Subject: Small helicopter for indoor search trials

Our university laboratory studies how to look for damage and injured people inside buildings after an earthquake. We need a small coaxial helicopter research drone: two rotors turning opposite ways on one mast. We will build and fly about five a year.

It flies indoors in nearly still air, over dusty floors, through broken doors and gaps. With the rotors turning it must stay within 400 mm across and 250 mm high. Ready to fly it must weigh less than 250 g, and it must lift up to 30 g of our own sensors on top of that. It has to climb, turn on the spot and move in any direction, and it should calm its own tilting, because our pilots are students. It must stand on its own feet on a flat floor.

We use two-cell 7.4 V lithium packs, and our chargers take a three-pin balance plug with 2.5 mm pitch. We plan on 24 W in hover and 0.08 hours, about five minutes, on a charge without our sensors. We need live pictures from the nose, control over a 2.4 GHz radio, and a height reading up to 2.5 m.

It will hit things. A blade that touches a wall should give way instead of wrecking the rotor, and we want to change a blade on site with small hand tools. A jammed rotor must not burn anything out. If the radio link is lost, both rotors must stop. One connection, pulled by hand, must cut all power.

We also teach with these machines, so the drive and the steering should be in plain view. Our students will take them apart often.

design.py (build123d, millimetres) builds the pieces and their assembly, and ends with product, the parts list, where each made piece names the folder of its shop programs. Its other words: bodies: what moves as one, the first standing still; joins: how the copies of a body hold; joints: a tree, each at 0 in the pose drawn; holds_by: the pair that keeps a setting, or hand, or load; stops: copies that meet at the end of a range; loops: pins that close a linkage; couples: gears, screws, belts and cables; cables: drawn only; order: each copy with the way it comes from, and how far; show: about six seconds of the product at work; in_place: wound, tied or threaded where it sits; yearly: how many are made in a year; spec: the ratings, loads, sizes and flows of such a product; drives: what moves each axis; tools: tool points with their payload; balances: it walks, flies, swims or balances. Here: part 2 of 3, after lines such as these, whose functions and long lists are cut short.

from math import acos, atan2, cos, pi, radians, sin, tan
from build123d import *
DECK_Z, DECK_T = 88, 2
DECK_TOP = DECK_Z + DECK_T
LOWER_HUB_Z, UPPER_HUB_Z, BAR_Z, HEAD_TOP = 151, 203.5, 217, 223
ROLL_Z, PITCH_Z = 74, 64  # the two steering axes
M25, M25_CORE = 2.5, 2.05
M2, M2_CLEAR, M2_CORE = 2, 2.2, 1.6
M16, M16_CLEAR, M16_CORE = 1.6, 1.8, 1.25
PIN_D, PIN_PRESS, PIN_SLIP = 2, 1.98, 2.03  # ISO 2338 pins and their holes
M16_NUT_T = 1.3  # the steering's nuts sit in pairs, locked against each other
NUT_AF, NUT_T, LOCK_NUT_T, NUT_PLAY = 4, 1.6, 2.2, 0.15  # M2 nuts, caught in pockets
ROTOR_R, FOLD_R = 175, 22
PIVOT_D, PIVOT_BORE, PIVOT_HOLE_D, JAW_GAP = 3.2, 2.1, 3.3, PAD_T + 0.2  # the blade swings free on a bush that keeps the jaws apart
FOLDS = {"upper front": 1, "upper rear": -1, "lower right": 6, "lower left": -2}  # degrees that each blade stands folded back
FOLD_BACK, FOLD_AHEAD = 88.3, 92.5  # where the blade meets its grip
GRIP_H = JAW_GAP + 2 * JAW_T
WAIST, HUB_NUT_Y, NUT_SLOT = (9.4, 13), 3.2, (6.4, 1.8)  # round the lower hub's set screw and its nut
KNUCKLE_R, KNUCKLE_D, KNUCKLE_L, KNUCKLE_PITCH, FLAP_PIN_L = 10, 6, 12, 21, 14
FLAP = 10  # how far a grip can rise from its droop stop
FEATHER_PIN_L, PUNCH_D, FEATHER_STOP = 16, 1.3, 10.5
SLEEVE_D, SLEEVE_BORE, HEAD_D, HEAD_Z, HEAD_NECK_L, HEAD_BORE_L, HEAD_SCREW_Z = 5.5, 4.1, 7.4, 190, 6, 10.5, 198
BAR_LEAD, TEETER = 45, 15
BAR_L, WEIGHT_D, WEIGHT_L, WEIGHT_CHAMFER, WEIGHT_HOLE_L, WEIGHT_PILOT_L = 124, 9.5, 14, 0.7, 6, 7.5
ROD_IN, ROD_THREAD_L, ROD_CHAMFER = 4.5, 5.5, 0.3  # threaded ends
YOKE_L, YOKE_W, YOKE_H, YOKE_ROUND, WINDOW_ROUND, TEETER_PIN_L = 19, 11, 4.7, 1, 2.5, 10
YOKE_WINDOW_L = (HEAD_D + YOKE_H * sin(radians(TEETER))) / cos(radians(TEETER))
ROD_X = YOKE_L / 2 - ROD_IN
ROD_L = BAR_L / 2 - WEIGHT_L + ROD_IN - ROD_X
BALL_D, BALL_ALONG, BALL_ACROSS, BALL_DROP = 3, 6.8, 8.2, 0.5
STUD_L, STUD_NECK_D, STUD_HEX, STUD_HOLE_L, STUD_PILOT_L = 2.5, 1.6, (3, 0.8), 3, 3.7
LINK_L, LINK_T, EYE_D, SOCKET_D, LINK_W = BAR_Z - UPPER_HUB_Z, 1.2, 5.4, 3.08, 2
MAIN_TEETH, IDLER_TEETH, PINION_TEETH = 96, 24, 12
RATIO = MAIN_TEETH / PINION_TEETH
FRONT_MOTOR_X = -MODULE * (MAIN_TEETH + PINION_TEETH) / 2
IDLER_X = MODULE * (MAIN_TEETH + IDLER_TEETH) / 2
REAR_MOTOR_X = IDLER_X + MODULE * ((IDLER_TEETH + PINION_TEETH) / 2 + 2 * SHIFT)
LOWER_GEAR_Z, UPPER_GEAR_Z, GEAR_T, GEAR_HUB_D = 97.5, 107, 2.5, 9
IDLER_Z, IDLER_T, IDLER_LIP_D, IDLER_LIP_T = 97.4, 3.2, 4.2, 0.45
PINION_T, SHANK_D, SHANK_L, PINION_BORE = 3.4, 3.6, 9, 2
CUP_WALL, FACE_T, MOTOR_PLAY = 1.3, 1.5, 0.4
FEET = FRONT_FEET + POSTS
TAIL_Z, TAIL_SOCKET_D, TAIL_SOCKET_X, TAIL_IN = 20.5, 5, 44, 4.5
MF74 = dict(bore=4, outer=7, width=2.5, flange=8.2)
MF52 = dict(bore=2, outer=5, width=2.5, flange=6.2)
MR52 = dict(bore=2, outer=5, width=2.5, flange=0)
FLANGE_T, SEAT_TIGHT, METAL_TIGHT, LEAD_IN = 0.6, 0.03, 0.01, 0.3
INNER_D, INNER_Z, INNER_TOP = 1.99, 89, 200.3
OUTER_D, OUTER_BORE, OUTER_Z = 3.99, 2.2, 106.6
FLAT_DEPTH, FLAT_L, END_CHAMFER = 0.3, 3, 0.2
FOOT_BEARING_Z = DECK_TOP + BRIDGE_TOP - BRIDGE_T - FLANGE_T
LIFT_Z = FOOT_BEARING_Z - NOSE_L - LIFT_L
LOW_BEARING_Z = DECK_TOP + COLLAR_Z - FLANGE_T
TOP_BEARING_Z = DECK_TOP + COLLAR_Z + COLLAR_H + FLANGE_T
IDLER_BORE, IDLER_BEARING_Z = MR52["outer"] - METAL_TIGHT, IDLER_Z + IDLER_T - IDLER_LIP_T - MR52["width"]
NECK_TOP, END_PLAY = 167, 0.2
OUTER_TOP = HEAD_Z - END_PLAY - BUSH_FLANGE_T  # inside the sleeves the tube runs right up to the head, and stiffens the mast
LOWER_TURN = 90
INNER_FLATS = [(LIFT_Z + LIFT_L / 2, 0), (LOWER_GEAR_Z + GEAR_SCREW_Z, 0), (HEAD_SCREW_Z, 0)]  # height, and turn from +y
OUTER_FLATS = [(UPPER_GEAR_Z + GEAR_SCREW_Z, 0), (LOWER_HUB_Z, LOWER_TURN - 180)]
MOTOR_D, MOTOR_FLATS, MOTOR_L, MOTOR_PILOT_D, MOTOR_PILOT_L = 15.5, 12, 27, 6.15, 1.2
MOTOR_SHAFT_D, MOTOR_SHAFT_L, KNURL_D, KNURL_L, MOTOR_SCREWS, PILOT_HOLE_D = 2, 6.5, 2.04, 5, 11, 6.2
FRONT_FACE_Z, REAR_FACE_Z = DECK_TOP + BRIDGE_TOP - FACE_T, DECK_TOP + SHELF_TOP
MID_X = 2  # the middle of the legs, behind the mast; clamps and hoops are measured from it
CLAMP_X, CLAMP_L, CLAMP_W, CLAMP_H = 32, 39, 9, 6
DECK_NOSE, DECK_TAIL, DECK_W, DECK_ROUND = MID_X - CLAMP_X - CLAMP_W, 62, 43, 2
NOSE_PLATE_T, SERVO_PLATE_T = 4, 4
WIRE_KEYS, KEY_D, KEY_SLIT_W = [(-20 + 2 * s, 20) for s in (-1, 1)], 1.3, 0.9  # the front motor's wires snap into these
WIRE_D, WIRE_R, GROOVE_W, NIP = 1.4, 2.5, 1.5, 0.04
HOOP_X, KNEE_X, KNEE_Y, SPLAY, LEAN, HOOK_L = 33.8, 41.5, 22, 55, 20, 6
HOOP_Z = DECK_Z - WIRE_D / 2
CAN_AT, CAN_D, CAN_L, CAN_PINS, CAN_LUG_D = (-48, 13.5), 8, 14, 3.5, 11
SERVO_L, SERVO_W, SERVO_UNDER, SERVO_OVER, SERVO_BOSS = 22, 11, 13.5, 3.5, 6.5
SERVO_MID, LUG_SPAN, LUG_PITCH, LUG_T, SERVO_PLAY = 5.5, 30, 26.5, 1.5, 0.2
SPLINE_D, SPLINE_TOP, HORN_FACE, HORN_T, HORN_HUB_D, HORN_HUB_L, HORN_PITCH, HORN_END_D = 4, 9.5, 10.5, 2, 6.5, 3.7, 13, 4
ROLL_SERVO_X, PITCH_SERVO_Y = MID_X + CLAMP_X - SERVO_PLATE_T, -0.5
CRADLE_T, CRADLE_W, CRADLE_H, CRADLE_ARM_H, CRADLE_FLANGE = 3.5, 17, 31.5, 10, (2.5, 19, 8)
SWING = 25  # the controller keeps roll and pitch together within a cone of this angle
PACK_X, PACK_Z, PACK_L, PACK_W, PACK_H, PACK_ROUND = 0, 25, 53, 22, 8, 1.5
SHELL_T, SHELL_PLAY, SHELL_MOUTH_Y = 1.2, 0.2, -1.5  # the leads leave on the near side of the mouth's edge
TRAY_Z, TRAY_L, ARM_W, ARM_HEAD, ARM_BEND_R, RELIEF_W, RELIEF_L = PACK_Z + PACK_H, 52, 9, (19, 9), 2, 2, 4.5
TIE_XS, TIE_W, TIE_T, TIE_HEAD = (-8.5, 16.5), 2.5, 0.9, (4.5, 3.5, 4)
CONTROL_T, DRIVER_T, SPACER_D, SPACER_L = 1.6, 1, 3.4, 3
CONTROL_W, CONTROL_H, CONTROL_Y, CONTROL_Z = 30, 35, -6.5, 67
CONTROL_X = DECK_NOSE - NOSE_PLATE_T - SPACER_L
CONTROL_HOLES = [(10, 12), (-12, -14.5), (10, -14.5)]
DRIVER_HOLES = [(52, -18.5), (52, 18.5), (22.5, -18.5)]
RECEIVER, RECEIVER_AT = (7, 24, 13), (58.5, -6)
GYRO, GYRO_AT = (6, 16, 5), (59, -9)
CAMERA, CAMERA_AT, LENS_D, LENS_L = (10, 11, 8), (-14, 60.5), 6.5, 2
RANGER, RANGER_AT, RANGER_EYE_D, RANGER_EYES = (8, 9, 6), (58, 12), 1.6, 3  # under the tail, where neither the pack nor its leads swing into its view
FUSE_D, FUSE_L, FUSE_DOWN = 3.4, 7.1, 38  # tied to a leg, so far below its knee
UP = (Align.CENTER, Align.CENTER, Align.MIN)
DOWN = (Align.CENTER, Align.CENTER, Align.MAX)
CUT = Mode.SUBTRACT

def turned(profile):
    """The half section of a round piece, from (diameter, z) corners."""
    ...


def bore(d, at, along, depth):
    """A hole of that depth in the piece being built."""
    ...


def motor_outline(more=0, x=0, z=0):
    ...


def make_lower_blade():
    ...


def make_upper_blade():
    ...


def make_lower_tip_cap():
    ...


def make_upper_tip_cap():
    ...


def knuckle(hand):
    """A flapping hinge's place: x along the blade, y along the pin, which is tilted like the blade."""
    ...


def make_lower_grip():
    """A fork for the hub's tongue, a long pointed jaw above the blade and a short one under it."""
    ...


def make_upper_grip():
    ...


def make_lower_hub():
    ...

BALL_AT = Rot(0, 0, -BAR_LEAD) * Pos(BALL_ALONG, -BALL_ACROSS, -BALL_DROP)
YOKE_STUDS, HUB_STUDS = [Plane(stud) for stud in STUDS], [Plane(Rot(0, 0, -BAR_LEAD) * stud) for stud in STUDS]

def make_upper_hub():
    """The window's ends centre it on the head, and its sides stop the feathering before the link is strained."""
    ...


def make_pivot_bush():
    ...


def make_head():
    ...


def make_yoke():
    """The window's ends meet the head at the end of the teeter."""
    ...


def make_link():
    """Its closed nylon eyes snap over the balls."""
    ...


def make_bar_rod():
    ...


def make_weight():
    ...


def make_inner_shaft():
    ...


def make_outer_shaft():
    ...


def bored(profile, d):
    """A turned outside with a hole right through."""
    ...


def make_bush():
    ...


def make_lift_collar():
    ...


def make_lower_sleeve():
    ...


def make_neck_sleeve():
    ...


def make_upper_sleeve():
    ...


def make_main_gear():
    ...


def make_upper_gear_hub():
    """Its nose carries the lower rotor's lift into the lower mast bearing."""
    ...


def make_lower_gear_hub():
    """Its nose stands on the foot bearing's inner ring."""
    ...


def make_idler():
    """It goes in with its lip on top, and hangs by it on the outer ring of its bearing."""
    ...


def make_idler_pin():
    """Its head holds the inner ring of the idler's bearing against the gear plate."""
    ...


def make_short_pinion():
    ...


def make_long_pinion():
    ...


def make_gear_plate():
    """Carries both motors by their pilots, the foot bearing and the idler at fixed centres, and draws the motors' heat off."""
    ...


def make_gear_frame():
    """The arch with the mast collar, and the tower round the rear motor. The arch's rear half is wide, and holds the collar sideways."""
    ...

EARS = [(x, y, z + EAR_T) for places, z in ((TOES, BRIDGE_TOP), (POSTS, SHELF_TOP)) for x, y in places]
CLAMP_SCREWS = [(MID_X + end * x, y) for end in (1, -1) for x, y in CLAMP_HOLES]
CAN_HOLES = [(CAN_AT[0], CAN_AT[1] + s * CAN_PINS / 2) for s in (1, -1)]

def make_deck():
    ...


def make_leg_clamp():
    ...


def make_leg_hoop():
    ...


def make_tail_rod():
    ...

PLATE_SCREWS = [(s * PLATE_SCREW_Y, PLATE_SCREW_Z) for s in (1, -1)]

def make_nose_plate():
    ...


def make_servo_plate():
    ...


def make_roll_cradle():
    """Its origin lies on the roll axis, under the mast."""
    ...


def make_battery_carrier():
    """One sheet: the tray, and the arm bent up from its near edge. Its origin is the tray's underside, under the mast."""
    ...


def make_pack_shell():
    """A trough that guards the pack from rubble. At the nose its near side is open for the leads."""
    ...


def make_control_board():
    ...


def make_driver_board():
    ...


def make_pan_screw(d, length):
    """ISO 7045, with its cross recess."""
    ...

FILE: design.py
def make_set_screw(length):
    """ISO 4026 M2."""
    with BuildPart() as screw:
        revolve(turned([(0, -length), (1.5, -length), (M2, 0.24 - length), (M2, 0), (0, 0)]))
        with BuildSketch():
            RegularPolygon(0.45, 6, major_radius=False)
        extrude(amount=-0.78, mode=CUT)
    return screw.part


def make_nut(d):
    """ISO 4032."""
    with BuildPart() as nut:
        with BuildSketch():
            RegularPolygon(d, 6, major_radius=False)
            Circle(d / 2, mode=CUT)
        extrude(amount=round(0.8 * d, 1))
    return nut.part


def make_lock_nut():
    """ISO 10511 M2."""
    with BuildPart() as nut:
        add(make_nut(M2))
        revolve(bored([(3.8, NUT_T), (3.2, LOCK_NUT_T)], M2))
    return nut.part


def make_pin(length):
    with BuildPart() as pin:
        Cylinder(PIN_D / 2, length, align=UP)
        chamfer(pin.edges().filter_by(GeomType.CIRCLE), 0.2)
    return pin.part


def make_tube(d, inside, length):
    with BuildPart() as tube:
        revolve(bored([(d, 0), (d, length)], inside))
    return tube.part


def raceway(bore, outer, width, play=0):
    d = bore + (outer - bore) * 0.4 + play
    return [(d, 0), (d, width / 2 - 0.5), (d + 0.8, width / 2), (d, width / 2 + 0.5), (d, width)]


def make_inner_ring(bore, outer, width, flange):
    """With the row of balls as a ridge."""
    with BuildPart() as ring:
        revolve(bored(raceway(bore, outer, width), bore))
    return ring.part


def make_outer_ring(bore, outer, width, flange):
    with BuildPart() as ring:
        foot = [(flange, 0), (flange, FLANGE_T), (outer, FLANGE_T)] if flange else [(outer - 0.3, 0), (outer, 0.15)]
        revolve(turned([*foot, (outer, width - 0.15), (outer - 0.3, width), *raceway(bore, outer, width, 0.06)[::-1]]))
    return ring.part


def make_motor_case():
    """The shaft points to +z from the face at z = 0; the two tags are at the far end."""
    with BuildPart() as case:
        extrude(motor_outline(), -MOTOR_L)
        fillet(case.edges().group_by(Axis.Z)[0], 0.6)
        Cylinder(MOTOR_PILOT_D / 2, MOTOR_PILOT_L, align=UP)
        with Locations((0, 0, -MOTOR_L)):
            Cylinder(2.2, 1, align=DOWN)
            with GridLocations(0, MOTOR_SCREWS, 1, 2):
                Box(1.6, 0.4, 2, align=DOWN)
        bore(MOTOR_SHAFT_D + 0.04, (0, 0, MOTOR_PILOT_L), (0, 0, -1), MOTOR_L)
        for side in (1, -1):
            bore(M16, (0, side * MOTOR_SCREWS / 2, 0), (0, 0, -1), 3)
    return case.part


def make_motor_shaft():
    with BuildPart() as part:
        with Locations((0, 0, MOTOR_SHAFT_L)):
            Cylinder(MOTOR_SHAFT_D / 2, MOTOR_SHAFT_L + MOTOR_L - MOTOR_PILOT_L - 0.05, align=DOWN)
            Cylinder(KNURL_D / 2, KNURL_L, align=DOWN)
        chamfer(part.edges().sort_by(Axis.Z)[-1], 0.2)
    return part.part


def make_servo_case():
    """The output points to +z; the lugs lie on z = 0."""
    with BuildPart() as case:
        with BuildSketch(Plane.XY.offset(-SERVO_UNDER)):
            with Locations((SERVO_MID, 0)):
                RectangleRounded(SERVO_L, SERVO_W, 0.8)
        extrude(amount=SERVO_UNDER + SERVO_OVER)
        with BuildSketch():
            with Locations((SERVO_MID, 0)):
                RectangleRounded(LUG_SPAN, SERVO_W - 2, 1.5)
                with GridLocations(LUG_PITCH, 0, 2, 1):
                    Circle(M16_CLEAR / 2, mode=CUT)
        extrude(amount=LUG_T)
        with BuildSketch():
            Circle(SERVO_W / 2 - 0.3)
            with Locations((SERVO_MID, 0)):
                Circle(2.5)
        extrude(amount=SERVO_BOSS)
        bore(SPLINE_D + 0.06, (0, 0, 0), (0, 0, 1), SERVO_BOSS)
    return case.part


def make_servo_output():
    with BuildPart() as output:
        Cylinder(SPLINE_D / 2, SPLINE_TOP, align=UP)
        bore(M2, (0, 0, SPLINE_TOP), (0, 0, -1), 4)
    return output.part


def make_servo_horn():
    with BuildPart() as horn:
        with BuildSketch(Plane.XY.offset(HORN_FACE)):
            SlotCenterToCenter(HORN_PITCH, HORN_END_D, rotation=90)
            with GridLocations(0, HORN_PITCH, 1, 2):
                Circle(M16 / 2, mode=CUT)
        extrude(amount=-HORN_T)
        with Locations((0, 0, HORN_FACE)):
            Cylinder(HORN_HUB_D / 2, HORN_HUB_L, align=DOWN)
        bore(SPLINE_D - 0.02, (0, 0, 0), (0, 0, 1), SPLINE_TOP)
        Hole(M2_CLEAR / 2)
    return horn.part


def make_block(size, radius):
    """A cased module or a pouch pack."""
    with BuildPart() as block:
        Box(*size, align=UP)
        fillet(block.edges(), radius)
    return block.part


def make_tie():
    """A cable tie, drawn tight round shell, pack and tray."""
    wide, high = PACK_W, SHELL_T + PACK_H + DECK_T
    with BuildPart() as tie:
        with BuildSketch(Plane.YZ):
            with Locations((0, -TIE_T)):
                RectangleRounded(wide + 2 * TIE_T, high + 2 * TIE_T, TIE_T + 0.5, align=(Align.CENTER, Align.MIN))
            Rectangle(wide, high, align=(Align.CENTER, Align.MIN), mode=CUT)
        extrude(amount=TIE_W / 2, both=True)
        with Locations((0, -wide / 2, 0)):
            Box(*TIE_HEAD, align=(Align.CENTER, Align.MAX, Align.MIN))
    return tie.part


def make_can():
    """An electrolytic capacitor, leads up."""
    with BuildPart() as can:
        Cylinder(CAN_D / 2, CAN_L, align=DOWN)
        fillet(can.edges().filter_by(GeomType.CIRCLE), 0.6)
        with Locations((0, 0, -2)):
            Torus(CAN_D / 2 + 0.3, 0.7, mode=CUT)
        with GridLocations(0, CAN_PINS, 1, 2):
            Cylinder(0.3, DECK_T + 1.5, align=UP)
    return can.part


def make_ranger():
    """It looks down through two small windows."""
    with BuildPart() as ranger:
        add(make_block(RANGER, 0.6))
        for side in (1, -1):
            bore(RANGER_EYE_D, (0, side * RANGER_EYES / 2, 0), (0, 0, 1), 0.5)
    return ranger.part


def make_leg_tie():
    """A cable tie, drawn tight round the fuse, which lies along x, and the leg beside it."""
    apart = (FUSE_D + WIRE_D) / 2
    slant = acos((FUSE_D - WIRE_D) / 2 / apart)
    with BuildPart() as tie:
        with BuildSketch(Plane.YZ):
            for more, mode in ((TIE_T, Mode.ADD), (0, CUT)):
                rounds = [(0, FUSE_D / 2 + more), (apart, WIRE_D / 2 + more)]
                Polygon(*[(y + r * cos(slant), s * r * sin(slant)) for s in (-1, 1) for y, r in rounds[::-s]], align=None, mode=mode)
                for y, r in rounds:
                    with Locations((y, 0)):
                        Circle(r, mode=mode)
        extrude(amount=TIE_W / 2, both=True)
        with Locations((0, 0, -FUSE_D / 2 - TIE_T / 2)):
            Box(*TIE_HEAD, align=DOWN)
    return tie.part


def make_fuse():
    """In its shrink sleeve, along x."""
    with BuildPart() as fuse:
        Cylinder(FUSE_D / 2, FUSE_L, rotation=(0, 90, 0))
        fillet(fuse.edges().filter_by(GeomType.CIRCLE), 0.8)
    return fuse.part


def make_ball_stud():
    """The thread points to -z from the face of its hexagon."""
    across, high = STUD_HEX
    with BuildPart() as stud:
        with BuildSketch():
            RegularPolygon(across / 2, 6, major_radius=False)
        extrude(amount=high)
        Cylinder(M16 / 2, STUD_L, align=DOWN)
        Cylinder(STUD_NECK_D / 2, BALL_ACROSS - YOKE_W / 2, align=UP)
        with Locations((0, 0, BALL_ACROSS - YOKE_W / 2)):
            Sphere(BALL_D / 2)
    return stud.part


def make_camera():
    with BuildPart() as camera:
        add(make_block(CAMERA, 0.6))
        with Locations((0, 0, CAMERA[2])):
            Cylinder(LENS_D / 2, LENS_L, align=UP)
        bore(LENS_D / 2, (0, 0, CAMERA[2] + LENS_L), (0, 0, -1), 0.6)
    return camera.part


def make_plug(length, wide, high, lead):
    """An inline plug along x: a keyed shroud, a narrower body and the way for its lead."""
    with BuildPart() as plug:
        Box(length, wide - 1, high - 0.8)
        with Locations((length / 4, 0)):
            Box(length / 2, wide, high)
        with Locations((length / 4, 0, high / 2)), GridLocations(0, wide / 2, 1, 2):
            Box(length / 3, 0.7, 1)
        bore(lead, (-length / 2, 0, 0), (1, 0, 0), length)
    return plug.part


# Places

def on_mast(z, turn=0, flip=False):
    return Pos(0, 0, z) * Rot(0, 0, turn) * Rot(180 * flip, 0, 0)


def facing(at, way):
    """A screw's or pin's place, its own z along way."""
    return Plane(at, z_dir=way).location


def between(a, b):
    """A plug's place on a straight run of its lead."""
    way = (Vector(b) - Vector(a)).normalized()
    return Plane((Vector(a) + Vector(b)) / 2 + Vector(0, 0, LEAD_Z), x_dir=way, z_dir=way.cross(Vector(-way.Y, way.X, 0))).location


UPPER_HUB, LOWER_HUB, BAR = on_mast(UPPER_HUB_Z), on_mast(LOWER_HUB_Z, LOWER_TURN), on_mast(BAR_Z, -BAR_LEAD)
GRIPS = {"upper front": UPPER_HUB * Rot(0, 0, 180), "upper rear": UPPER_HUB, "lower right": LOWER_HUB * Rot(0, 0, 180), "lower left": LOWER_HUB}
HAND = {name: -1 if name.startswith("upper") else 1 for name in GRIPS}  # the way that a rotor turns, about +z
HINGES = {name: grip * knuckle(HAND[name]) for name, grip in GRIPS.items()}
PIVOTS = {name: grip * Pos(FOLD_R, 0, 0) for name, grip in GRIPS.items()}
BLADES = [PIVOTS[name] * Rot(0, 0, -HAND[name] * FOLDS[name]) for name in PIVOTS]
BAR_ENDS = [BAR * Rot(0, 0, turn) * Rot(0, 90, 0) for turn in (0, 180)]
BALL_STUDS = [BAR * seat.location for seat in YOKE_STUDS] + [UPPER_HUB * seat.location for seat in HUB_STUDS]
TOP_BALL, LOW_BALL = on_mast(BAR_Z) * BALL_AT, UPPER_HUB * BALL_AT
MOTORS = [Pos(FRONT_MOTOR_X, 0, FRONT_FACE_Z), Pos(REAR_MOTOR_X, 0, REAR_FACE_Z) * Rot(180, 0, 0)]
SERVOS = [Plane((ROLL_SERVO_X, 0, ROLL_Z), (0, 0, -1), (-1, 0, 0)).location, Plane((0, PITCH_SERVO_Y, PITCH_Z), (0, 0, 1), (0, -1, 0)).location]
LUGS = [Pos(SERVO_MID + s * LUG_PITCH / 2, 0, LUG_T) for s in (1, -1)]
MAST_BEARINGS = [on_mast(LOW_BEARING_Z), on_mast(TOP_BEARING_Z, flip=True)]
IDLER_BEARING = Pos(IDLER_X, 0, IDLER_BEARING_Z)
ENDS = [Pos(MID_X, 0) * Rot(0, 0, turn) for turn in (180, 0)]
upright = lambda x: Plane((x, 0, 0), (0, -1, 0), (-1, 0, 0)).location
NOSE_PLATE, SERVO_PLATE = upright(DECK_NOSE), upright(MID_X + CLAMP_X)
CONTROL = upright(CONTROL_X) * Pos(-CONTROL_Y, CONTROL_Z)
DRIVER = Pos(0, 0, DECK_TOP + SPACER_L)
BOARD_HOLES = [CONTROL * Pos(*at) for at in CONTROL_HOLES] + [DRIVER * Pos(*at) for at in DRIVER_HOLES]
set_screw_at = lambda flat, shaft_d, length: on_mast(*flat) * facing((0, shaft_d / 2 - FLAT_DEPTH + length, 0), (0, 1, 0))

# The fuse is tied to the far front leg, and keeps the power plug below and beside the camera's view
FAR_LEG = Pos(MID_X - KNEE_X, KNEE_Y, HOOP_Z) * Rot(0, 0, 180 - SPLAY) * Rot(0, 90 - LEAN, 0)
FUSE = FAR_LEG * Pos(FUSE_DOWN, (FUSE_D + WIRE_D) / 2, 0) * Rot(180, 0, 0)

LEAD_Z = 15  # leads and inline plugs are laid out from this height

# Where the inline plugs hang on their leads
POWER_PLUG = ((-69.5, 26.5, 29), (-52, 26.5, 33))
BALANCE_PLUG = ((-34, -3, 10.5), (-40, 2, 10.5))
SIGNAL_PLUG = ((-23, -32, 36.5), (-11, -32, 35))
DRIVER_PLUG = ((-16, -36, 42), (-2, -36, 43))

# Sockets on the control board (right and up from its middle) and on the driver board
SOCKET_XS, SIGNAL_ROW, SERVO_ROW, CAMERA_ROW = (-9.5, -1.5, 6.5), -1.6, -7, -6.4
SOCKET_YS = {"gyro": SIGNAL_ROW, "drivers": SIGNAL_ROW, "receiver": SIGNAL_ROW, "roll servo": SERVO_ROW, "pitch servo": SERVO_ROW, "camera": CAMERA_ROW}
CONTROL_SOCKETS = {"power": (-9, 14), "height": (-1.9, 14), "buffer": (4.6, 14), **{name: (x, y) for x, (name, y) in zip(SOCKET_XS * 2, SOCKET_YS.items())}}
DRIVER_SOCKETS = {"minus": (27.2, -15.4), "plus": (31.8, -15.4), "rear motor": (44.4, -9.2), "front motor": (44.4, 9.2), "signal": (45.5, 17.5)}

if __name__ == "__main__":
    screw_16x4, screw_16x8, screw_2x6, screw_2x10 = make_pan_screw(M16, 4), make_pan_screw(M16, 8), make_pan_screw(M2, 6), make_pan_screw(M2, 10)
    lower_blade, upper_blade, lower_cap, upper_cap = make_lower_blade(), make_upper_blade(), make_lower_tip_cap(), make_upper_tip_cap()
    lower_grip, upper_grip, flap_pin, pivot_bush, stud = make_lower_grip(), make_upper_grip(), make_pin(FLAP_PIN_L), make_pivot_bush(), make_ball_stud()
    clamp, hoop, bush, rod, weight, tie = make_leg_clamp(), make_leg_hoop(), make_bush(), make_bar_rod(), make_weight(), make_tie()
    motor_case, motor_shaft = make_motor_case(), make_motor_shaft()
    servo_case, servo_output, horn = make_servo_case(), make_servo_output(), make_servo_horn()
    spacer, nut, set_screw, gear = make_tube(SPACER_D, M16_CLEAR, SPACER_L), make_nut(M16), make_set_screw(3), make_main_gear()
    assembly = Compound(children=[
        Pos(0, 0, DECK_Z) * make_deck(),  # Deck-1
        Pos(0, 0, DECK_TOP) * make_gear_plate(),  # Gear plate-1
        Pos(0, 0, DECK_TOP) * make_gear_frame(),  # Gear frame-1
        *[facing((x, y, DECK_Z), (0, 0, -1)) * screw_2x6 for x, y in FEET],  # Frame screw
        *[Pos(x, y, DECK_TOP + z) * screw_2x6 for x, y, z in EARS],  # Arch screw
        *[Pos(0, 0, DECK_Z) * end * clamp for end in ENDS],  # Leg clamp
        *[Pos(0, 0, HOOP_Z) * end * hoop for end in ENDS],  # Leg hoop
        *[Pos(x, y, DECK_TOP) * screw_2x6 for x, y in CLAMP_SCREWS],  # Clamp screw
        NOSE_PLATE * make_nose_plate(),  # Nose plate-1
        SERVO_PLATE * make_servo_plate(),  # Servo plate-1
        *[plate * Pos(x, y, t) * screw_2x10 for plate, t in ((NOSE_PLATE, NOSE_PLATE_T), (SERVO_PLATE, SERVO_PLATE_T)) for x, y in PLATE_SCREWS],  # Plate screw
        Pos(TAIL_SOCKET_X - TAIL_IN, 0, DECK_TOP + TAIL_Z) * make_tail_rod(),  # Tail rod-1
        *[place * make_outer_ring(**MF74) for place in MAST_BEARINGS],  # Mast bearing outer ring
        *[place * make_inner_ring(**MF74) for place in MAST_BEARINGS],  # Mast bearing inner ring
        on_mast(FOOT_BEARING_Z) * make_outer_ring(**MF52),  # Foot bearing outer ring-1
        on_mast(FOOT_BEARING_Z) * make_inner_ring(**MF52),  # Foot bearing inner ring-1
        *[place * motor_case for place in MOTORS],  # Motor
        *[place * motor_shaft for place in MOTORS],  # Motor shaft
        *[place * Pos(0, side * MOTOR_SCREWS / 2, FACE_T) * screw_16x4 for place in MOTORS for side in (1, -1)],  # Motor screw
        Pos(FRONT_MOTOR_X, 0, UPPER_GEAR_Z + (GEAR_T + PINION_T) / 2) * Rot(0, 0, 180 / PINION_TEETH) * Rot(180, 0, 0) * make_long_pinion(),  # Long pinion-1
        Pos(REAR_MOTOR_X, 0, IDLER_Z + (IDLER_T - PINION_T) / 2) * make_short_pinion(),  # Short pinion-1
        Pos(IDLER_X, 0, IDLER_Z + IDLER_T) * Rot(0, 0, 180 / IDLER_TEETH) * Rot(180, 0, 0) * make_idler(),  # Idler-1
        IDLER_BEARING * make_outer_ring(**MR52),  # Idler bearing outer ring-1
        IDLER_BEARING * make_inner_ring(**MR52),  # Idler bearing inner ring-1
        IDLER_BEARING * make_idler_pin(),  # Idler pin-1
        *[on_mast(z) * gear for z in (LOWER_GEAR_Z, UPPER_GEAR_Z)],  # Main gear
        on_mast(LOWER_GEAR_Z) * make_lower_gear_hub(),  # Lower gear hub-1
        on_mast(UPPER_GEAR_Z) * make_upper_gear_hub(),  # Upper gear hub-1
        on_mast(INNER_Z) * make_inner_shaft(),  # Inner shaft-1
        on_mast(OUTER_Z) * make_outer_shaft(),  # Outer shaft-1
        *[place * bush for place in (on_mast(OUTER_Z), on_mast(OUTER_TOP, flip=True))],  # Bush
        on_mast(LIFT_Z) * make_lift_collar(),  # Lift collar-1
        *[set_screw_at(flat, INNER_D, 3) * set_screw for flat in INNER_FLATS],  # Set screw
        set_screw_at(OUTER_FLATS[0], OUTER_D, 3) * set_screw,  # Set screw-4
        set_screw_at(OUTER_FLATS[1], OUTER_D, 4) * make_set_screw(4),  # Hub set screw-1
        LOWER_HUB * Plane.XZ.offset(HUB_NUT_Y).location * make_nut(M2),  # Hub nut-1
        on_mast(TOP_BEARING_Z, flip=True) * make_lower_sleeve(),  # Lower sleeve-1
        on_mast(NECK_TOP) * make_neck_sleeve(),  # Neck sleeve-1
        on_mast(NECK_TOP, flip=True) * make_upper_sleeve(),  # Upper sleeve-1
        LOWER_HUB * make_lower_hub(),  # Lower hub-1
        on_mast(HEAD_Z) * make_head(),  # Head-1
        UPPER_HUB * make_upper_hub(),  # Upper hub-1
        UPPER_HUB * facing((-FEATHER_PIN_L / 2, 0, 0), (1, 0, 0)) * make_pin(FEATHER_PIN_L),  # Feathering pin-1
        BAR * make_yoke(),  # Yoke-1
        *[place * stud for place in BALL_STUDS],  # Ball stud
        BAR * facing((0, -TEETER_PIN_L / 2, 0), (0, 1, 0)) * make_pin(TEETER_PIN_L),  # Teeter pin-1
        *[end * Pos(0, 0, ROD_X) * rod for end in BAR_ENDS],  # Bar rod
        *[end * Pos(0, 0, BAR_L / 2 - WEIGHT_L) * weight for end in BAR_ENDS],  # Weight
        LOW_BALL * Pos(0, 0, LINK_L / 2) * Rot(90, 0, 0) * make_link(),  # Link-1
        *[place * upper_grip for place in list(GRIPS.values())[:2]],  # Upper grip
        *[place * lower_grip for place in list(GRIPS.values())[2:]],  # Lower grip
        *[place * facing((0, -FLAP_PIN_L / 2, 0), (0, 1, 0)) * flap_pin for place in HINGES.values()],  # Flap pin
        *[place * upper_blade for place in BLADES[:2]],  # Upper blade
        *[place * lower_blade for place in BLADES[2:]],  # Lower blade
        *[place * upper_cap for place in BLADES[:2]],  # Upper tip cap
        *[place * lower_cap for place in BLADES[2:]],  # Lower tip cap
        *[place * Pos(0, 0, -JAW_GAP / 2) * pivot_bush for place in PIVOTS.values()],  # Pivot bush
        *[place * Pos(0, 0, GRIP_H / 2) * screw_2x10 for place in PIVOTS.values()],  # Blade screw
        *[place * Pos(0, 0, -GRIP_H / 2) * Rot(180, 0, 0) * make_lock_nut() for place in PIVOTS.values()],  # Blade nut
        *[place * servo_case for place in SERVOS],  # Servo
        *[place * servo_output for place in SERVOS],  # Servo output
        *[place * horn for place in SERVOS],  # Servo horn
        *[place * Pos(0, 0, HORN_FACE) * make_pan_screw(M2, 4) for place in SERVOS],  # Horn screw
        *[SERVOS[0] * lug * make_pan_screw(M16, 5) for lug in LUGS],  # Roll servo screw
        *[SERVOS[1] * lug * screw_16x8 for lug in LUGS],  # Pitch servo screw
        *[SERVOS[1] * lug * Pos(0, 0, -LUG_T - CRADLE_T - k * M16_NUT_T) * Rot(180, 0, 0) * nut for lug in LUGS for k in (0, 1)],  # Pitch servo nut
        *[place * Pos(0, s * HORN_PITCH / 2, HORN_FACE - HORN_T) * Rot(180, 0, 0) * screw_16x8 for place in SERVOS for s in (1, -1)],  # Arm screw
        *[place * Pos(0, s * HORN_PITCH / 2, HORN_FACE + t + k * M16_NUT_T) * nut for place, t in zip(SERVOS, (CRADLE_FLANGE[0], DECK_T)) for s in (1, -1) for k in (0, 1)],  # Arm nut
        Pos(0, 0, ROLL_Z) * make_roll_cradle(),  # Roll cradle-1
        Pos(0, 0, TRAY_Z) * make_battery_carrier(),  # Battery carrier-1
        Pos(PACK_X, 0, PACK_Z) * make_block((PACK_L, PACK_W, PACK_H), PACK_ROUND),  # Battery-1
        Pos(PACK_X, 0, PACK_Z - SHELL_T) * make_pack_shell(),  # Pack shell-1
        *[Pos(x, 0, PACK_Z - SHELL_T) * tie for x in TIE_XS],  # Cable tie
        CONTROL * make_control_board(),  # Control board-1
        DRIVER * make_driver_board(),  # Driver board-1
        *[hole * Pos(0, 0, -SPACER_L) * spacer for hole in BOARD_HOLES],  # Spacer
        *[hole * Pos(0, 0, CONTROL_T if k < len(CONTROL_HOLES) else DRIVER_T) * make_pan_screw(M16, 8) for k, hole in enumerate(BOARD_HOLES)],  # Board screw
        *[hole * Pos(0, 0, -SPACER_L - DECK_T) * Rot(180, 0, 0) * nut for hole in BOARD_HOLES[len(CONTROL_HOLES):]],  # Board nut
        Pos(*RECEIVER_AT, DECK_Z - RECEIVER[2]) * make_block(RECEIVER, 0.6),  # Receiver-1
        Pos(*GYRO_AT, DECK_TOP) * make_block(GYRO, 0.6),  # Rate gyro-1
        Pos(*CAN_AT, DECK_Z) * make_can(),  # Buffer capacitor-1
        Pos(*RANGER_AT, DECK_Z - RANGER[2]) * make_ranger(),  # Height sensor-1
        NOSE_PLATE * Pos(*CAMERA_AT, NOSE_PLATE_T) * make_camera(),  # Camera-1
        between(*POWER_PLUG) * make_plug(18, 6, 4.4, 3),  # Power plug-1
        FUSE * make_fuse(),  # Fuse-1
        FUSE * make_leg_tie(),  # Leg tie-1
        between(*DRIVER_PLUG) * make_plug(14, 6, 4.4, 3),  # Driver plug-1
        between(*SIGNAL_PLUG) * make_plug(12, 7, 4, 1.7),  # Signal plug-1
        between(*BALANCE_PLUG) * make_plug(7.7, 9.8, 4.4, 3),  # Balance plug-1
    ])

BLACK, ORANGE, WHITE, RED = "black plastic", "#f0561e plastic", "#e8e6de plastic", "#b4202c plastic"
made = lambda name, material, finish, **more: {name: {"folder": name.lower().replace(" ", "_"), "material": material, "finish": finish, **more}}
bought = lambda name, what, finish=None, **more: {name: {"bought": what, **({"finish": finish} if finish else {}), **more}}
copies = lambda name, *numbers: [f"{name}-{n}" for n in numbers]
xyz = lambda place: [round(v, 3) for v in place.position]
unit = lambda way: [round(v, 4) for v in way]
thread = lambda d, a, b, male=False: {"male": male, "d": d, "pitch": {M25: 0.45, M2: 0.4, M16: 0.35}[d], "from": a, "to": b}
step = lambda what, way, travel: {"put": what if isinstance(what, list) else [what], "from": unit(way), "travel": travel}
path = lambda what, *moves: {"put": what if isinstance(what, list) else [what], "path": [list(m) for m in moves]}
X, Y, Z, NX, NY, NZ = (1, 0, 0), (0, 1, 0), (0, 0, 1), (-1, 0, 0), (0, -1, 0), (0, 0, -1)
ALONG_BAR, ACROSS_BAR = Plane(BAR).x_dir, -Plane(BAR).y_dir
MOTOR = "brushed DC motor 050, 7.4 V 12 W, 27000 rpm, 21 mN m stall, knurled 2 mm shaft, with suppression capacitor"
SERVO = "micro servo 22 x 11 x 20, 5 V, 0.12 N m, 0.12 s per 60 degrees, 0.6 A at stall"
GOLD_PLUG = "keyed inline plug and socket, 2 gold contacts of 2 mm, 15 A"
# Each blade's rotor, its number there, and its number among all four
ARMS = dict(zip(GRIPS, (("Upper", 1, 1), ("Upper", 2, 2), ("Lower", 1, 3), ("Lower", 2, 4))))
CONING = 3  # degrees that lift raises a spinning blade

def arm_steps(rotor):
    """Grips and blades go onto a hub on the bench."""
    return [put for name, (kind, n, k) in ARMS.items() if kind == rotor for put in (
        step(f"{kind} grip-{n}", Plane(GRIPS[name]).x_dir, 8),
        step(f"Flap pin-{k}", Plane(HINGES[name]).y_dir, FLAP_PIN_L + 1),
        step(f"@{name} blade", Plane(GRIPS[name]).x_dir, 24),
        step(f"Blade nut-{k}", NZ, 4),
        step(f"Blade screw-{k}", Z, 11))]


def lead(d, colours, *points, side=Z):
    """The cores of one lead, side by side through points: (x, y, z) on the airframe, or (body, x, y, z). Heights count from LEAD_Z. The first core starts out toward side."""
    bodies, at = [p[0] if len(p) == 4 else "airframe" for p in points], [Vector(*p[-3:]) + Vector(0, 0, LEAD_Z) for p in points]
    pulls = [(b - a) / (b - a).dot(b - a) for a, b in zip(at, at[1:])]  # short runs steer the most
    ways = [(before + after).normalized() for before, after in zip(pulls[:1] + pulls, pulls + pulls[-1:])]
    spread = (d / 2 + 0.03) / sin(pi / len(colours)) if len(colours) > 1 else 0
    side, cores = Vector(side), [[] for _ in colours]
    for body, middle, way in zip(bodies, at, ways):
        side = (side - way * side.dot(way)).normalized()
        for k, core in enumerate(cores):
            turn = 2 * pi * k / len(colours)
            place = middle + (side * cos(turn) + way.cross(side) * sin(turn)) * spread
            core.append([body, [round(v, 2) for v in place], [round(v, 3) for v in way]])
    return [{"d": d, "finish": colour, "through": core} for colour, core in zip(colours, cores)]


def plugged(name):
    """Where a lead leaves its socket on the control board."""
    return [tuple(xyz(Pos(0, 0, -LEAD_Z) * CONTROL * Pos(*CONTROL_SOCKETS[name], CONTROL_T + high))) for high in (4.5, 7)]


def seated(name, low=8):
    """Where a lead comes down into its socket on the driver board."""
    return [tuple(xyz(Pos(0, 0, -LEAD_Z) * DRIVER * Pos(*DRIVER_SOCKETS[name], DRIVER_T + high))) for high in (low + 4, low)]


into = lambda a, b: [a, tuple((Vector(a) + Vector(b)) / 2)]  # a lead ends at its inline plug's contacts
out_of = lambda a, b: into(b, a)[::-1]
RED_WIRE, BLACK_WIRE, SIGNAL_WIRE = "#8e1c24 plastic", "black rubber", "#4a2024 plastic"
TWO_CORE, THREE_CORE = [RED_WIRE, BLACK_WIRE], [RED_WIRE, BLACK_WIRE, SIGNAL_WIRE]
SLEEVES = {s: ((-19 + s, 25 + s, 87.5), (-10, 25 + s, 89.5)) for s in (1, -1)}
PACK_NOSE, PACK_MID = PACK_X - PACK_L / 2, PACK_Z + PACK_H / 2 - LEAD_Z
FUSE_IN, FUSE_OUT = ([tuple(xyz(Pos(0, 0, -LEAD_Z) * FUSE * Pos(end * (FUSE_L / 2 + more), 0, 0))) for more in (0, 2)] for end in (1, -1))
NEAR_SIDE = [(-53, 17, 39), (-55, 5, 38), (-56, -8, 37.5), (-55, -17, 38.5), (-44, -27, 39.5), (-30, -35, 41), *into(*DRIVER_PLUG)]

product = {
    "name": "Coaxial helicopter research drone",
    "yearly": 5,
    "pieces": {
        **made("Deck", "acrylic", "clear"),
        **made("Nose plate", "acrylic", "clear"),
        **made("Servo plate", "acrylic", "clear"),
        **made("Leg clamp", "acrylic", "clear"),
        **made("Battery carrier", "PC", "clear"),
        **made("Pack shell", "ABS", BLACK),
        **made("Roll cradle", "resin", "clear"),
        **made("Gear plate", "aluminium 6061-T6", "black paint"),
        **made("Gear frame", "ASA", BLACK),
        **made("Lower hub", "acetal (POM)", BLACK),
        **made("Upper hub", "acetal (POM)", BLACK),
        **made("Lower grip", "ABS", BLACK),
        **made("Upper grip", "ABS", BLACK),
        **made("Pivot bush", "brass C360", "brass"),
        **made("Head", "aluminium 6061-T6", "black paint"),
        **made("Yoke", "aluminium 6061-T6", "black paint", threads=[thread(M25, [s * YOKE_L / 2, 0, 0], [s * YOKE_WINDOW_L / 2, 0, 0]) for s in (1, -1)]),
        **made("Upper blade", "ABS", ORANGE),
        **made("Lower blade", "ABS", ORANGE),
        **made("Upper tip cap", "ABS", BLACK),
        **made("Lower tip cap", "ABS", BLACK),
        **made("Bar rod", "free-cutting steel 11SMnPb30", "blackened steel", threads=[thread(M25, [0, 0, a], [0, 0, b], True) for a, b in ((0, ROD_THREAD_L), (ROD_L, ROD_L - ROD_THREAD_L))]),
        **made("Weight", "aluminium 6061-T6", "black paint", threads=[thread(M25, [0, 0, 0], [0, 0, WEIGHT_HOLE_L])]),
        **made("Inner shaft", "hardened shaft steel", "steel"),
        **made("Outer shaft", "stainless steel 304", "stainless steel"),
        **made("Bush", "phosphor bronze", "bronze"),
        **made("Lift collar", "brass C360", "brass"),
        **made("Lower sleeve", "acetal (POM)", BLACK),
        **made("Neck sleeve", "acetal (POM)", BLACK),
        **made("Upper sleeve", "acetal (POM)", BLACK),
        **made("Main gear", "acetal (POM)", WHITE),
        **made("Upper gear hub", "aluminium 7075-T6", "aluminium"),
        **made("Lower gear hub", "aluminium 7075-T6", "aluminium"),
        **made("Idler", "brass C360", "brass"),
        **made("Idler pin", "stainless steel 303", "stainless steel"),
        **made("Long pinion", "stainless steel 303", "stainless steel"),
        **made("Short pinion", "stainless steel 303", "stainless steel"),
        **made("Leg hoop", "spring steel", "steel"),
        **made("Tail rod", "stainless spring steel 301", "stainless steel"),
        **made("Control board", "FR4", "#a09a62 plastic"),
        **made("Driver board", "FR4", "#b4b0a0 plastic"),
        **bought("Motor", MOTOR, "steel", grams=17.3, threads=[thread(M16, [0, s * MOTOR_SCREWS / 2, 0], [0, s * MOTOR_SCREWS / 2, -3]) for s in (1, -1)]),
        **bought("Motor shaft", MOTOR, "steel", grams=0.7),
        **bought("Servo", SERVO, "#26282a plastic", grams=7.2),
        **bought("Servo output", SERVO, WHITE, grams=0.2, threads=[thread(M2, [0, 0, SPLINE_TOP], [0, 0, SPLINE_TOP - 4])]),
        **bought("Servo horn", "two-arm servo horn for a 4 mm spline, arms tapped M1.6", WHITE, material="PA6", grams=0.2, threads=[thread(M16, [0, s * HORN_PITCH / 2, HORN_FACE - HORN_T], [0, s * HORN_PITCH / 2, HORN_FACE]) for s in (1, -1)]),
        **bought("Mast bearing outer ring", "flanged ball bearing MF74ZZ 4 x 7 x 2.5", "steel", grams=0.3),
        **bought("Mast bearing inner ring", "flanged ball bearing MF74ZZ 4 x 7 x 2.5", "steel", grams=0.1),
        **bought("Foot bearing outer ring", "flanged ball bearing MF52ZZ 2 x 5 x 2.5", "steel", grams=0.2),
        **bought("Foot bearing inner ring", "flanged ball bearing MF52ZZ 2 x 5 x 2.5", "steel", grams=0.05),
        **bought("Idler bearing outer ring", "ball bearing MR52ZZ 2 x 5 x 2.5", "steel", grams=0.15),
        **bought("Idler bearing inner ring", "ball bearing MR52ZZ 2 x 5 x 2.5", "steel", grams=0.05),
        **bought("Battery", "lithium-polymer pack 2S 7.4 V 350 mAh 45C, with balance lead", "#d8862a plastic", grams=22),
        **bought("Cable tie", "releasable nylon cable tie 2.5 x 100", WHITE, material="PA6", grams=0.2, flexible=True),
        **bought("Leg tie", "nylon cable tie 2.5 x 100, cut short", WHITE, material="PA6", grams=0.1, flexible=True),
        **bought("Receiver", "radio receiver 2.4 GHz 5 V, PPM output", BLACK, grams=1.6),
        **bought("Camera", "wireless micro camera 5 V 0.6 W", BLACK, grams=2.4),
        **bought("Rate gyro", "piezo rate gyro module 5 V", "#4f86a0 plastic", grams=1),
        **bought("Height sensor", "time-of-flight range module 5 V 30 mA, to 3 m, pulse-width output", BLACK, grams=0.8),
        **bought("Buffer capacitor", "electrolytic capacitor 680 uF 16 V, can 8 x 14", "aluminium", grams=1.3),
        **bought("Fuse", "axial sub-miniature fuse 10 A, in shrink sleeve", WHITE, grams=0.4),
        **bought("Ball stud", "steel linkage ball 3 mm with M1.6 stud", "blackened steel", grams=0.2, threads=[thread(M16, [0, 0, 0], [0, 0, -STUD_L], True)]),
        **bought("Link", f"nylon double ball link for 3 mm balls, {LINK_L:g} mm centres", BLACK, material="PA6", grams=0.07, flexible=True),
        **bought("Power plug", GOLD_PLUG, RED, material="PA6", grams=1.2),
        **bought("Driver plug", f"short {GOLD_PLUG}", RED, material="PA6", grams=1),
        **bought("Signal plug", "JST PH inline plug and socket, 3 pins", WHITE, material="PA6", grams=0.4),
        **bought("Balance plug", "JST XH plug, 3 pins", WHITE, material="PA6", grams=0.3),
        **bought("Spacer", "nylon spacer 3.4 x 1.8 x 3", WHITE, material="PA6", grams=0.02),
        **bought("Frame screw", "ISO7045 M2x6"),
        **bought("Arch screw", "ISO7045 M2x6", "blackened steel"),
        **bought("Clamp screw", "ISO7045 M2x6"),
        **bought("Plate screw", "ISO7045 M2x10"),
        **bought("Blade screw", "ISO7045 M2x10", "blackened steel"),
        **bought("Blade nut", "ISO10511 M2", "blackened steel"),
        **bought("Horn screw", "ISO7045 M2x4"),
        **bought("Motor screw", "ISO7045 M1.6x4", "blackened steel"),
        **bought("Roll servo screw", "ISO7045 M1.6x5"),
        **bought("Pitch servo screw", "ISO7045 M1.6x8"),
        **bought("Pitch servo nut", "ISO4032 M1.6"),
        **bought("Arm screw", "ISO7045 M1.6x8"),
        **bought("Arm nut", "ISO4032 M1.6"),
        **bought("Hub nut", "ISO4032 M2", "blackened steel"),
        **bought("Hub set screw", "ISO4026 M2x4", "blackened steel"),
        **bought("Board screw", "ISO7045 M1.6x8"),
        **bought("Board nut", "ISO4032 M1.6"),
        **bought("Set screw", "ISO4026 M2x3", "blackened steel"),
        **bought("Flap pin", f"ISO2338 2x{FLAP_PIN_L}", "blackened steel"),
        **bought("Feathering pin", f"ISO2338 2x{FEATHER_PIN_L}"),
        **bought("Teeter pin", f"ISO2338 2x{TEETER_PIN_L}"),
    },
    "bodies": {
        "airframe": ["Deck-1"],
        "outer shaft": ["Outer shaft-1", "Main gear-2", "Upper gear hub-1", "Lower sleeve-1", "Neck sleeve-1", "Upper sleeve-1", "Lower hub-1", *copies("Bush", 1, 2), *copies("Mast bearing inner ring", 1, 2), "Set screw-4", "Hub set screw-1", "Hub nut-1"],
        "inner shaft": ["Inner shaft-1", "Main gear-1", "Lower gear hub-1", "Lift collar-1", "Foot bearing inner ring-1", "Head-1", "Teeter pin-1", *copies("Set screw", 1, 2, 3)],
        "upper hub": ["Upper hub-1", "Feathering pin-1", *copies("Ball stud", 3, 4)],
        "stabilizer": ["Yoke-1", *copies("Bar rod", 1, 2), *copies("Weight", 1, 2), *copies("Ball stud", 1, 2)],
        "link": ["Link-1"],
        **{f"{name} grip": [f"{kind} grip-{n}", *[f"{piece}-{k}" for piece in ("Flap pin", "Pivot bush", "Blade screw", "Blade nut")]] for name, (kind, n, k) in ARMS.items()},
        **{f"{name} blade": [f"{kind} blade-{n}", f"{kind} tip cap-{n}"] for name, (kind, n, _) in ARMS.items()},
        "front armature": ["Motor shaft-1", "Long pinion-1"],
        "rear armature": ["Motor shaft-2", "Short pinion-1"],
        "idler": ["Idler-1", "Idler bearing outer ring-1"],
        "cradle": ["Servo output-1", "Servo horn-1", "Horn screw-1", "Roll cradle-1", "Servo-2", *copies("Arm screw", 1, 2), *copies("Arm nut", 1, 2, 3, 4), *copies("Pitch servo screw", 1, 2), *copies("Pitch servo nut", 1, 2, 3, 4)],
        "carrier": ["Servo output-2", "Servo horn-2", "Horn screw-2", "Battery carrier-1", "Battery-1", "Pack shell-1", "Balance plug-1", *copies("Arm screw", 3, 4), *copies("Arm nut", 5, 6, 7, 8), *copies("Cable tie", 1, 2)],
    },
    "joins": [
        *[[f"Mast bearing outer ring-{n}", "Gear frame-1", "press"] for n in (1, 2)],
        ["Foot bearing outer ring-1", "Gear plate-1", "press"],
        ["Idler bearing outer ring-1", "Idler-1", "press"],  # a light fit up to the lip, with retaining compound so that the ring doesn't creep
        ["Idler pin-1", "Gear plate-1", "press"],
        ["Tail rod-1", "Gear frame-1", "glue"],
        *[[f"Bush-{n}", "Outer shaft-1", "press"] for n in (1, 2)],  # the reamer goes through each once more after pressing
        *[[f"Main gear-{n}", hub, "press"] for n, hub in enumerate(("Lower gear hub-1", "Upper gear hub-1"), 1)],
        *[[f"Set screw-{n}", hub, "glue"] for n, hub in enumerate(("Lift collar-1", "Lower gear hub-1", "Head-1", "Upper gear hub-1"), 1)],
        *[[f"Motor screw-{n}", f"Motor-{(n + 1) // 2}", "glue"] for n in (1, 2, 3, 4)],
        *[[f"Bar rod-{n}", end, "glue"] for n in (1, 2) for end in ("Yoke-1", f"Weight-{n}")],
        *[[f"Ball stud-{n}", "Yoke-1", "glue"] for n in (1, 2)],
        ["Hub set screw-1", "Hub nut-1", "glue"],
        # Gears and pinions are pressed on straight knurls, which are drawn smooth at their crests
        ["Long pinion-1", "Motor shaft-1", "press"],
        ["Short pinion-1", "Motor shaft-2", "press"],
        ["Feathering pin-1", "Upper hub-1", "press"],
        ["Teeter pin-1", "Head-1", "press"],
        *[[f"Flap pin-{k}", f"{kind} grip-{n}", "press"] for kind, n, k in ARMS.values()],
        *[[f"{kind} tip cap-{n}", f"{kind} blade-{n}", "glue"] for kind, n, _ in ARMS.values()],
        *[[f"Servo horn-{n}", f"Servo output-{n}", "press"] for n in (1, 2)],
        *[[f"Cable tie-{n}", held, "tie"] for n in (1, 2) for held in ("Battery carrier-1", "Pack shell-1")],
        *[["Leg tie-1", held, "tie"] for held in ("Leg hoop-1", "Fuse-1")],
        *[[module, "Deck-1", "glue"] for module in ("Receiver-1", "Rate gyro-1", "Height sensor-1")],  # on foam tape
        ["Buffer capacitor-1", "Deck-1", "glue"],
        ["Camera-1", "Nose plate-1", "glue"],
    ],
    "joints": [
        {"name": "lower rotor", "type": "hinge", "on": "airframe", "moves": "outer shaft", "at": [0, 0, LOW_BEARING_Z], "axis": Z},
        {"name": "upper rotor", "type": "hinge", "on": "airframe", "moves": "inner shaft", "at": [0, 0, FOOT_BEARING_Z], "axis": NZ},
        {"name": "front motor", "type": "hinge", "on": "airframe", "moves": "front armature", "at": xyz(MOTORS[0]), "axis": Z},
        {"name": "idler", "type": "hinge", "on": "airframe", "moves": "idler", "at": [IDLER_X, 0, IDLER_Z], "axis": NZ},
        {"name": "rear motor", "type": "hinge", "on": "airframe", "moves": "rear armature", "at": xyz(MOTORS[1]), "axis": NZ},
        {"name": "teeter", "type": "hinge", "on": "inner shaft", "moves": "stabilizer", "at": xyz(BAR), "axis": unit(ACROSS_BAR), "range": [-TEETER, TEETER], "holds_by": "load"},
        # The link takes the hub through 9.6 degrees each way
        {"name": "feathering", "type": "hinge", "on": "inner shaft", "moves": "upper hub", "at": xyz(UPPER_HUB), "axis": X},
        {"name": "link", "type": "ball", "on": "stabilizer", "moves": "link", "at": xyz(TOP_BALL), "axis": Z},
        # Spin pulls each blade straight about both hinges; at rest it lies on its droop stop
        *[{"name": f"{name} flap", "type": "hinge", "on": "upper hub" if kind == "Upper" else "outer shaft", "moves": f"{name} grip", "at": xyz(HINGES[name]), "axis": unit(-Plane(HINGES[name]).y_dir),
           "range": [0, FLAP], "holds_by": "load"} for name, (kind, _, _) in ARMS.items()],
        *[{"name": f"{name} fold", "type": "hinge", "on": f"{name} grip", "moves": f"{name} blade", "at": xyz(PIVOTS[name]), "axis": [0, 0, -HAND[name]],
           "range": [-FOLD_AHEAD - FOLDS[name], FOLD_BACK - FOLDS[name]], "holds_by": "load"} for name in ARMS],
        {"name": "battery roll", "type": "hinge", "on": "airframe", "moves": "cradle", "at": xyz(SERVOS[0]), "axis": X, "range": [-SWING, SWING]},
        {"name": "battery pitch", "type": "hinge", "on": "cradle", "moves": "carrier", "at": xyz(SERVOS[1]), "axis": Y, "range": [-SWING, SWING]},
    ],
    "loops": [{"between": ["link", "upper hub"], "type": "ball", "at": xyz(LOW_BALL), "axis": Z}],
    "stops": [
        *[{"joint": "teeter", "at": at, "between": ["Yoke-1", "Head-1"]} for at in (-TEETER, TEETER)],
        *[{"joint": f"{name} flap", "at": at, "between": [f"{kind} grip-{n}", f"{kind} hub-1"]} for name, (kind, n, _) in ARMS.items() for at in (0, FLAP)],
        *[{"joint": f"{name} fold", "at": at - FOLDS[name], "between": [f"{kind} blade-{n}", f"{kind} grip-{n}"]} for name, (kind, n, _) in ARMS.items() for at in (-FOLD_AHEAD, FOLD_BACK)],
    ],
    "couples": [
        {"follows": "front motor", "drive": "lower rotor", "ratio": -RATIO, "between": ["Long pinion-1", "Main gear-2"]},
        {"follows": "idler", "drive": "upper rotor", "ratio": -MAIN_TEETH / IDLER_TEETH, "between": ["Idler-1", "Main gear-1"]},
        {"follows": "rear motor", "drive": "idler", "ratio": -IDLER_TEETH / PINION_TEETH, "between": ["Short pinion-1", "Idler-1"]},
    ],
    "drives": [
        *[{"joint": joint, "by": [f"Motor-{n}", f"Motor shaft-{n}"], "rated": 0.04, "peak": 0.14, "speed": 2100 * 6} for n, joint in ((1, "lower rotor"), (2, "upper rotor"))],
        *[{"joint": joint, "by": [f"Servo-{n}", f"Servo output-{n}"], "rated": 0.04, "peak": 0.12, "speed": 500} for n, joint in ((1, "battery roll"), (2, "battery pitch"))],
    ],
    "tools": [{"on": "Deck-1", "at": [0, 0, DECK_Z], "payload_kg": 0.03}],
    "balances": True,
    # Hover: 1700 rpm, 31 mN m a rotor, 2 A a motor. Full throttle: 2100 rpm, 3.5 N, 48 mN m, 3 A a motor. Peak, for a moment: 6.7 A a motor. The controller ramps them up.
    # Pack rail: 2S pack, 7.4 V, 15 A at most; 3.3 A in hover, 6.3 A at full throttle. The red 15 A power plug is the isolator; the 10 A fuse follows in the red core, and behind it the lead forks.
    #   One branch feeds the control board through its own 2 A fuse F1, the other runs through the 15 A driver plug and up through the deck to the driver board (22 AWG, silicone).
    #   Front motor (lower rotor, clockwise seen from its shaft): MOSFET Q2 and diode D2, by the pair round the far side. Rear motor (upper rotor, poled the other way): Q1 and D1, by the short pair.
    #   Each motor has a latching 8 A socket, and in its own loop a resettable fuse that holds 3.3 A and trips by 5.5 A: a blocked rotor is cut off.
    #   The pack has no protection board: the controller reads it through R1 and R2 and lands at 6.6 V; it is charged through its balance plug. Its leads are anchored under its wrap.
    # Servo rail: step-down converter U2 on the control board, 5 V, 2 A, with the buffer capacitor. Both servos (three cores, 0.6 A each at stall) and the camera (two cores) take 1.35 A at most.
    # Logic rail: regulator U3, 5 V, 0.15 A, fed from the pack and not from the servo rail. Controller, receiver, gyro and height sensor (three cores each) take 0.08 A.
    #   The servos' leads end in Molex PicoBlade plugs (1.25 mm, 1 A), the sensors' in JST ZH (1.5 mm): no servo fits a socket of the logic rail.
    #   The two motor signals have the only four-way socket, and go through the white signal plug;
    #   their gates are pulled down, so a lost signal stops both rotors.
    "cables": [
        *lead(1.3, TWO_CORE, ("carrier", PACK_NOSE + 1, -7, PACK_MID), ("carrier", PACK_NOSE - 4, -9, PACK_MID - 1), (-39, -14.5, 9), (-51, -18, 4), (-72, -20, 3), (-83, -10, 3), (-85, 6, 5), (-84, 16, 13), (-79, 23, 23), *into(*POWER_PLUG), side=NZ),
        *lead(1.3, [RED_WIRE], *out_of(*POWER_PLUG), (-48, 27, 32), (-47, 29, 28.5), (-49, 32, 27.5), *FUSE_IN[::-1]),
        *lead(1.1, [RED_WIRE], *FUSE_OUT, (-49, 25, 46), (-52, 16, 54), (-57, 7, 59), (-58.5, 3.5, 64), *[(x, y + 1, z) for x, y, z in plugged("power")[::-1]]),
        *lead(1.1, [BLACK_WIRE], *out_of(*POWER_PLUG), (-49.5, 26.5, 36), (-51, 27, 43), (-52.5, 21, 51), (-55, 12, 57), (-59.5, 3, 62), *[(x, y - 1, z) for x, y, z in plugged("power")[::-1]]),
        *lead(1.3, [RED_WIRE], *FUSE_OUT, (-50, 26, 43.5), *[(x, y, z + 0.7) for x, y, z in NEAR_SIDE]),
        *lead(1.3, [BLACK_WIRE], *out_of(*POWER_PLUG), (-49, 25, 35), (-50.5, 22, 38), *[(x, y, z - 0.7) for x, y, z in NEAR_SIDE]),
        *[wire for s, colour, (u, v) in ((1, RED_WIRE, DRIVER_SOCKETS["plus"]), (-1, BLACK_WIRE, DRIVER_SOCKETS["minus"])) for wire in lead(
            1.3, [colour], *[(x, y, z + 0.7 * s) for x, y, z in (*out_of(*DRIVER_PLUG), (10, -34, 43.5))], (22 + s, -31, 47), (31 + s, -25, 56), (u, v - 2, 66), (u, v, DECK_Z - LEAD_Z - 1), (u, v, DECK_TOP - LEAD_Z + SPACER_L + DRIVER_T))],
        *lead(1, [RED_WIRE, BLACK_WIRE, BLACK_WIRE], ("carrier", PACK_NOSE + 1, -4, PACK_MID), ("carrier", PACK_NOSE - 3, -4.5, PACK_MID - 1), *[("carrier", *p) for p in into(*BALANCE_PLUG)]),
        *lead(0.7, THREE_CORE, *plugged("drivers"), (-59.5, -9, 46), (-58, -15, 39), (-52, -21, 35.5), (-38, -29, 36), *into(*SIGNAL_PLUG)),
        *lead(0.7, THREE_CORE, *out_of(*SIGNAL_PLUG), (0, -33, 34), (10, -32, 33.5), (22, -28, 42), (36, -22, 47), (47, -11, 53), (50, 4, 57), (51, 18, 63), (51, 26, 73), (49, 26, 84), (47, 22, 90), *seated("signal", 4)),
        *lead(0.7, THREE_CORE, *plugged("receiver"), (-58, -18, 50.5), (-52, -23.5, 52), (-42, -25, 52), (-29, -28, 50.5), (-9, -30, 46.5), (8, -29, 40.5), (22, -33, 40), (37, -34, 42), (52, -34, 50), (62, -28, 60), (60, -22, 66), (58.5, -18, 66)),
        *lead(0.7, THREE_CORE, *plugged("gyro"), (-59, -2, 48), (-59, -14, 46), (-51, -24, 45), (-36, -27, 45.5), (-10, -27, 44), (8, -27, 42), (20, -26, 49), (23, -25, 61), (28, -29, 64), (36, -33, 53), (46, -35, 46), (58, -34, 46), (62, -31, 58), (61, -25, 71), (59, -21, 77), (59, -17, 77.5)),
        *lead(0.7, THREE_CORE, *plugged("roll servo"), (-58.5, 1, 40), (-60, -9, 37.5), (-52, -23, 37), (-34, -31, 38.5), (-10, -31.5, 40), (10, -32, 39), (28, -31, 42), (42, -20, 41), (44, -6, 37), (42.5, -1, 39), (42, 0, 42.5)),
        *lead(0.7, THREE_CORE, *plugged("pitch servo"), (-60, -1, 48), (-58, 7, 53), (-52, 17, 55.5), (-42, 23, 54), (-28, 25, 50), (-12, 25, 43), ("cradle", -2, 17, 38), ("cradle", 0, 10.5, 43.5)),
        *lead(0.7, TWO_CORE, *plugged("camera"), (-58, -9, 41), (-57, -1, 39), (-52, 5, 41), (-49, 9.2, 43)),
        *lead(0.7, THREE_CORE, *plugged("height"), (-57.5, -4, 64.5), (-56, 6, 59), (-49, 15, 57), (-44, 20.5, 57), (-30.5, 22, 57.5), (0, 23, 61), (34, 18, 63.5), (45, 13, 66.5), (50, 12, 69.5), (54, 12, 70)),
        *[wire for s, (x, y) in zip((1, -1), CAN_HOLES) for wire in lead(0.8, ["#8a5a30 plastic"], (x, y, DECK_TOP - LEAD_Z + 1.5), (-51, 7 + s, 78), (-57, -6 + 0.75 * s, 72), *[(u, v + 0.75 * s, w) for u, v, w in plugged("buffer")[::-1]])],
        *[wire for s, (u, v) in zip((-1, 1), WIRE_KEYS) for wire in lead(
            1.1, [BLACK_WIRE], (FRONT_MOTOR_X, s * MOTOR_SCREWS / 2, FRONT_FACE_Z - LEAD_Z - MOTOR_L - 2), (FRONT_MOTOR_X + s, 5 + s * 6, 47), (-21 + s, 17.5 + s, 53), (u, v, 65), (u, v, DECK_Z - LEAD_Z - 1), (u, v, DECK_TOP - LEAD_Z + 1), (u - 2, 22.5, 83), *SLEEVES[s],
            (6, 26 + s, 91), (28, 20 + s, 95), (40, 12 + s, 97), *[(x, y + s * 1.25, z) for x, y, z in seated("front motor")])],
        *[sleeve for s in (1, -1) for sleeve in lead(1.9, ["#c8303a plastic"], *SLEEVES[s])],
        *[wire for s, colour in ((-1, RED_WIRE), (1, BLACK_WIRE)) for wire in lead(
            1.1, [colour], (REAR_MOTOR_X + 0.8, s * MOTOR_SCREWS / 2, REAR_FACE_Z - LEAD_Z + MOTOR_L + 1), (37, s * 5 - 1.5, 116.5), (42, s * 3 - 5.5, 111), (44.4, s * 1.25 - 8.8, 101), *[(x, y + s * 1.25, z) for x, y, z in seated("rear motor")], side=Y)],
    ],
    "order": [
        {"group": "outer shaft", "steps": [{"put": ["Outer shaft-1"]}, step("Bush-1", NZ, 5), step("Bush-2", Z, 5)]},
        *[{"group": f"{end} motor", "steps": [{"put": [f"Motor-{n}", f"Motor shaft-{n}"]}, step(pinion, way, 8)]} for end, n, pinion, way in (("front", 1, "Long pinion-1", Z), ("rear", 2, "Short pinion-1", NZ))],
        *[{"group": f"{name.lower()} gear", "steps": [{"put": [f"{name} gear hub-1"]}, step(f"Main gear-{n}", NZ, 5)]} for n, name in ((1, "Lower"), (2, "Upper"))],
        {"group": "idler", "steps": [{"put": ["Idler-1"]}, step(["Idler bearing outer ring-1", "Idler bearing inner ring-1"], NZ, 5), step("Idler pin-1", NZ, 6)]},
        {"group": "arch", "steps": [
            {"put": ["Gear frame-1"]},
            step(["Mast bearing outer ring-1", "Mast bearing inner ring-1"], NZ, 25),
            step(["Mast bearing outer ring-2", "Mast bearing inner ring-2"], Z, 6),
            step("Tail rod-1", X, 8)]},
        {"group": "drive", "steps": [
            {"put": ["Gear plate-1"]},
            step(["Foot bearing outer ring-1", "Foot bearing inner ring-1"], NZ, 10),
            step("@idler", NZ, 14),
            step("@lower gear", Z, 10),
            step("@arch", Z, 12),
            step("@upper gear", NY, 45),
            step("@outer shaft", Z, 22),
            step("Lift collar-1", NZ, 8),
            step("Inner shaft-1", Z, 105),
            step(copies("Arch screw", 1, 2, 3, 4), Z, 25),
            step(copies("Set screw", 1, 2, 4), Y, 25),
            step("@front motor", NZ, 25),
            step(copies("Motor screw", 1, 2), Z, 25),
            step("@rear motor", Z, 25),
            step(copies("Motor screw", 3, 4), NZ, 16)]},
        *[{"group": f"{name} horn", "steps": [{"put": [f"Servo horn-{n}"]}, step(copies("Arm screw", 2 * n - 1, 2 * n), way, 10)]} for n, name, way in ((1, "roll", X), (2, "pitch", Y))],
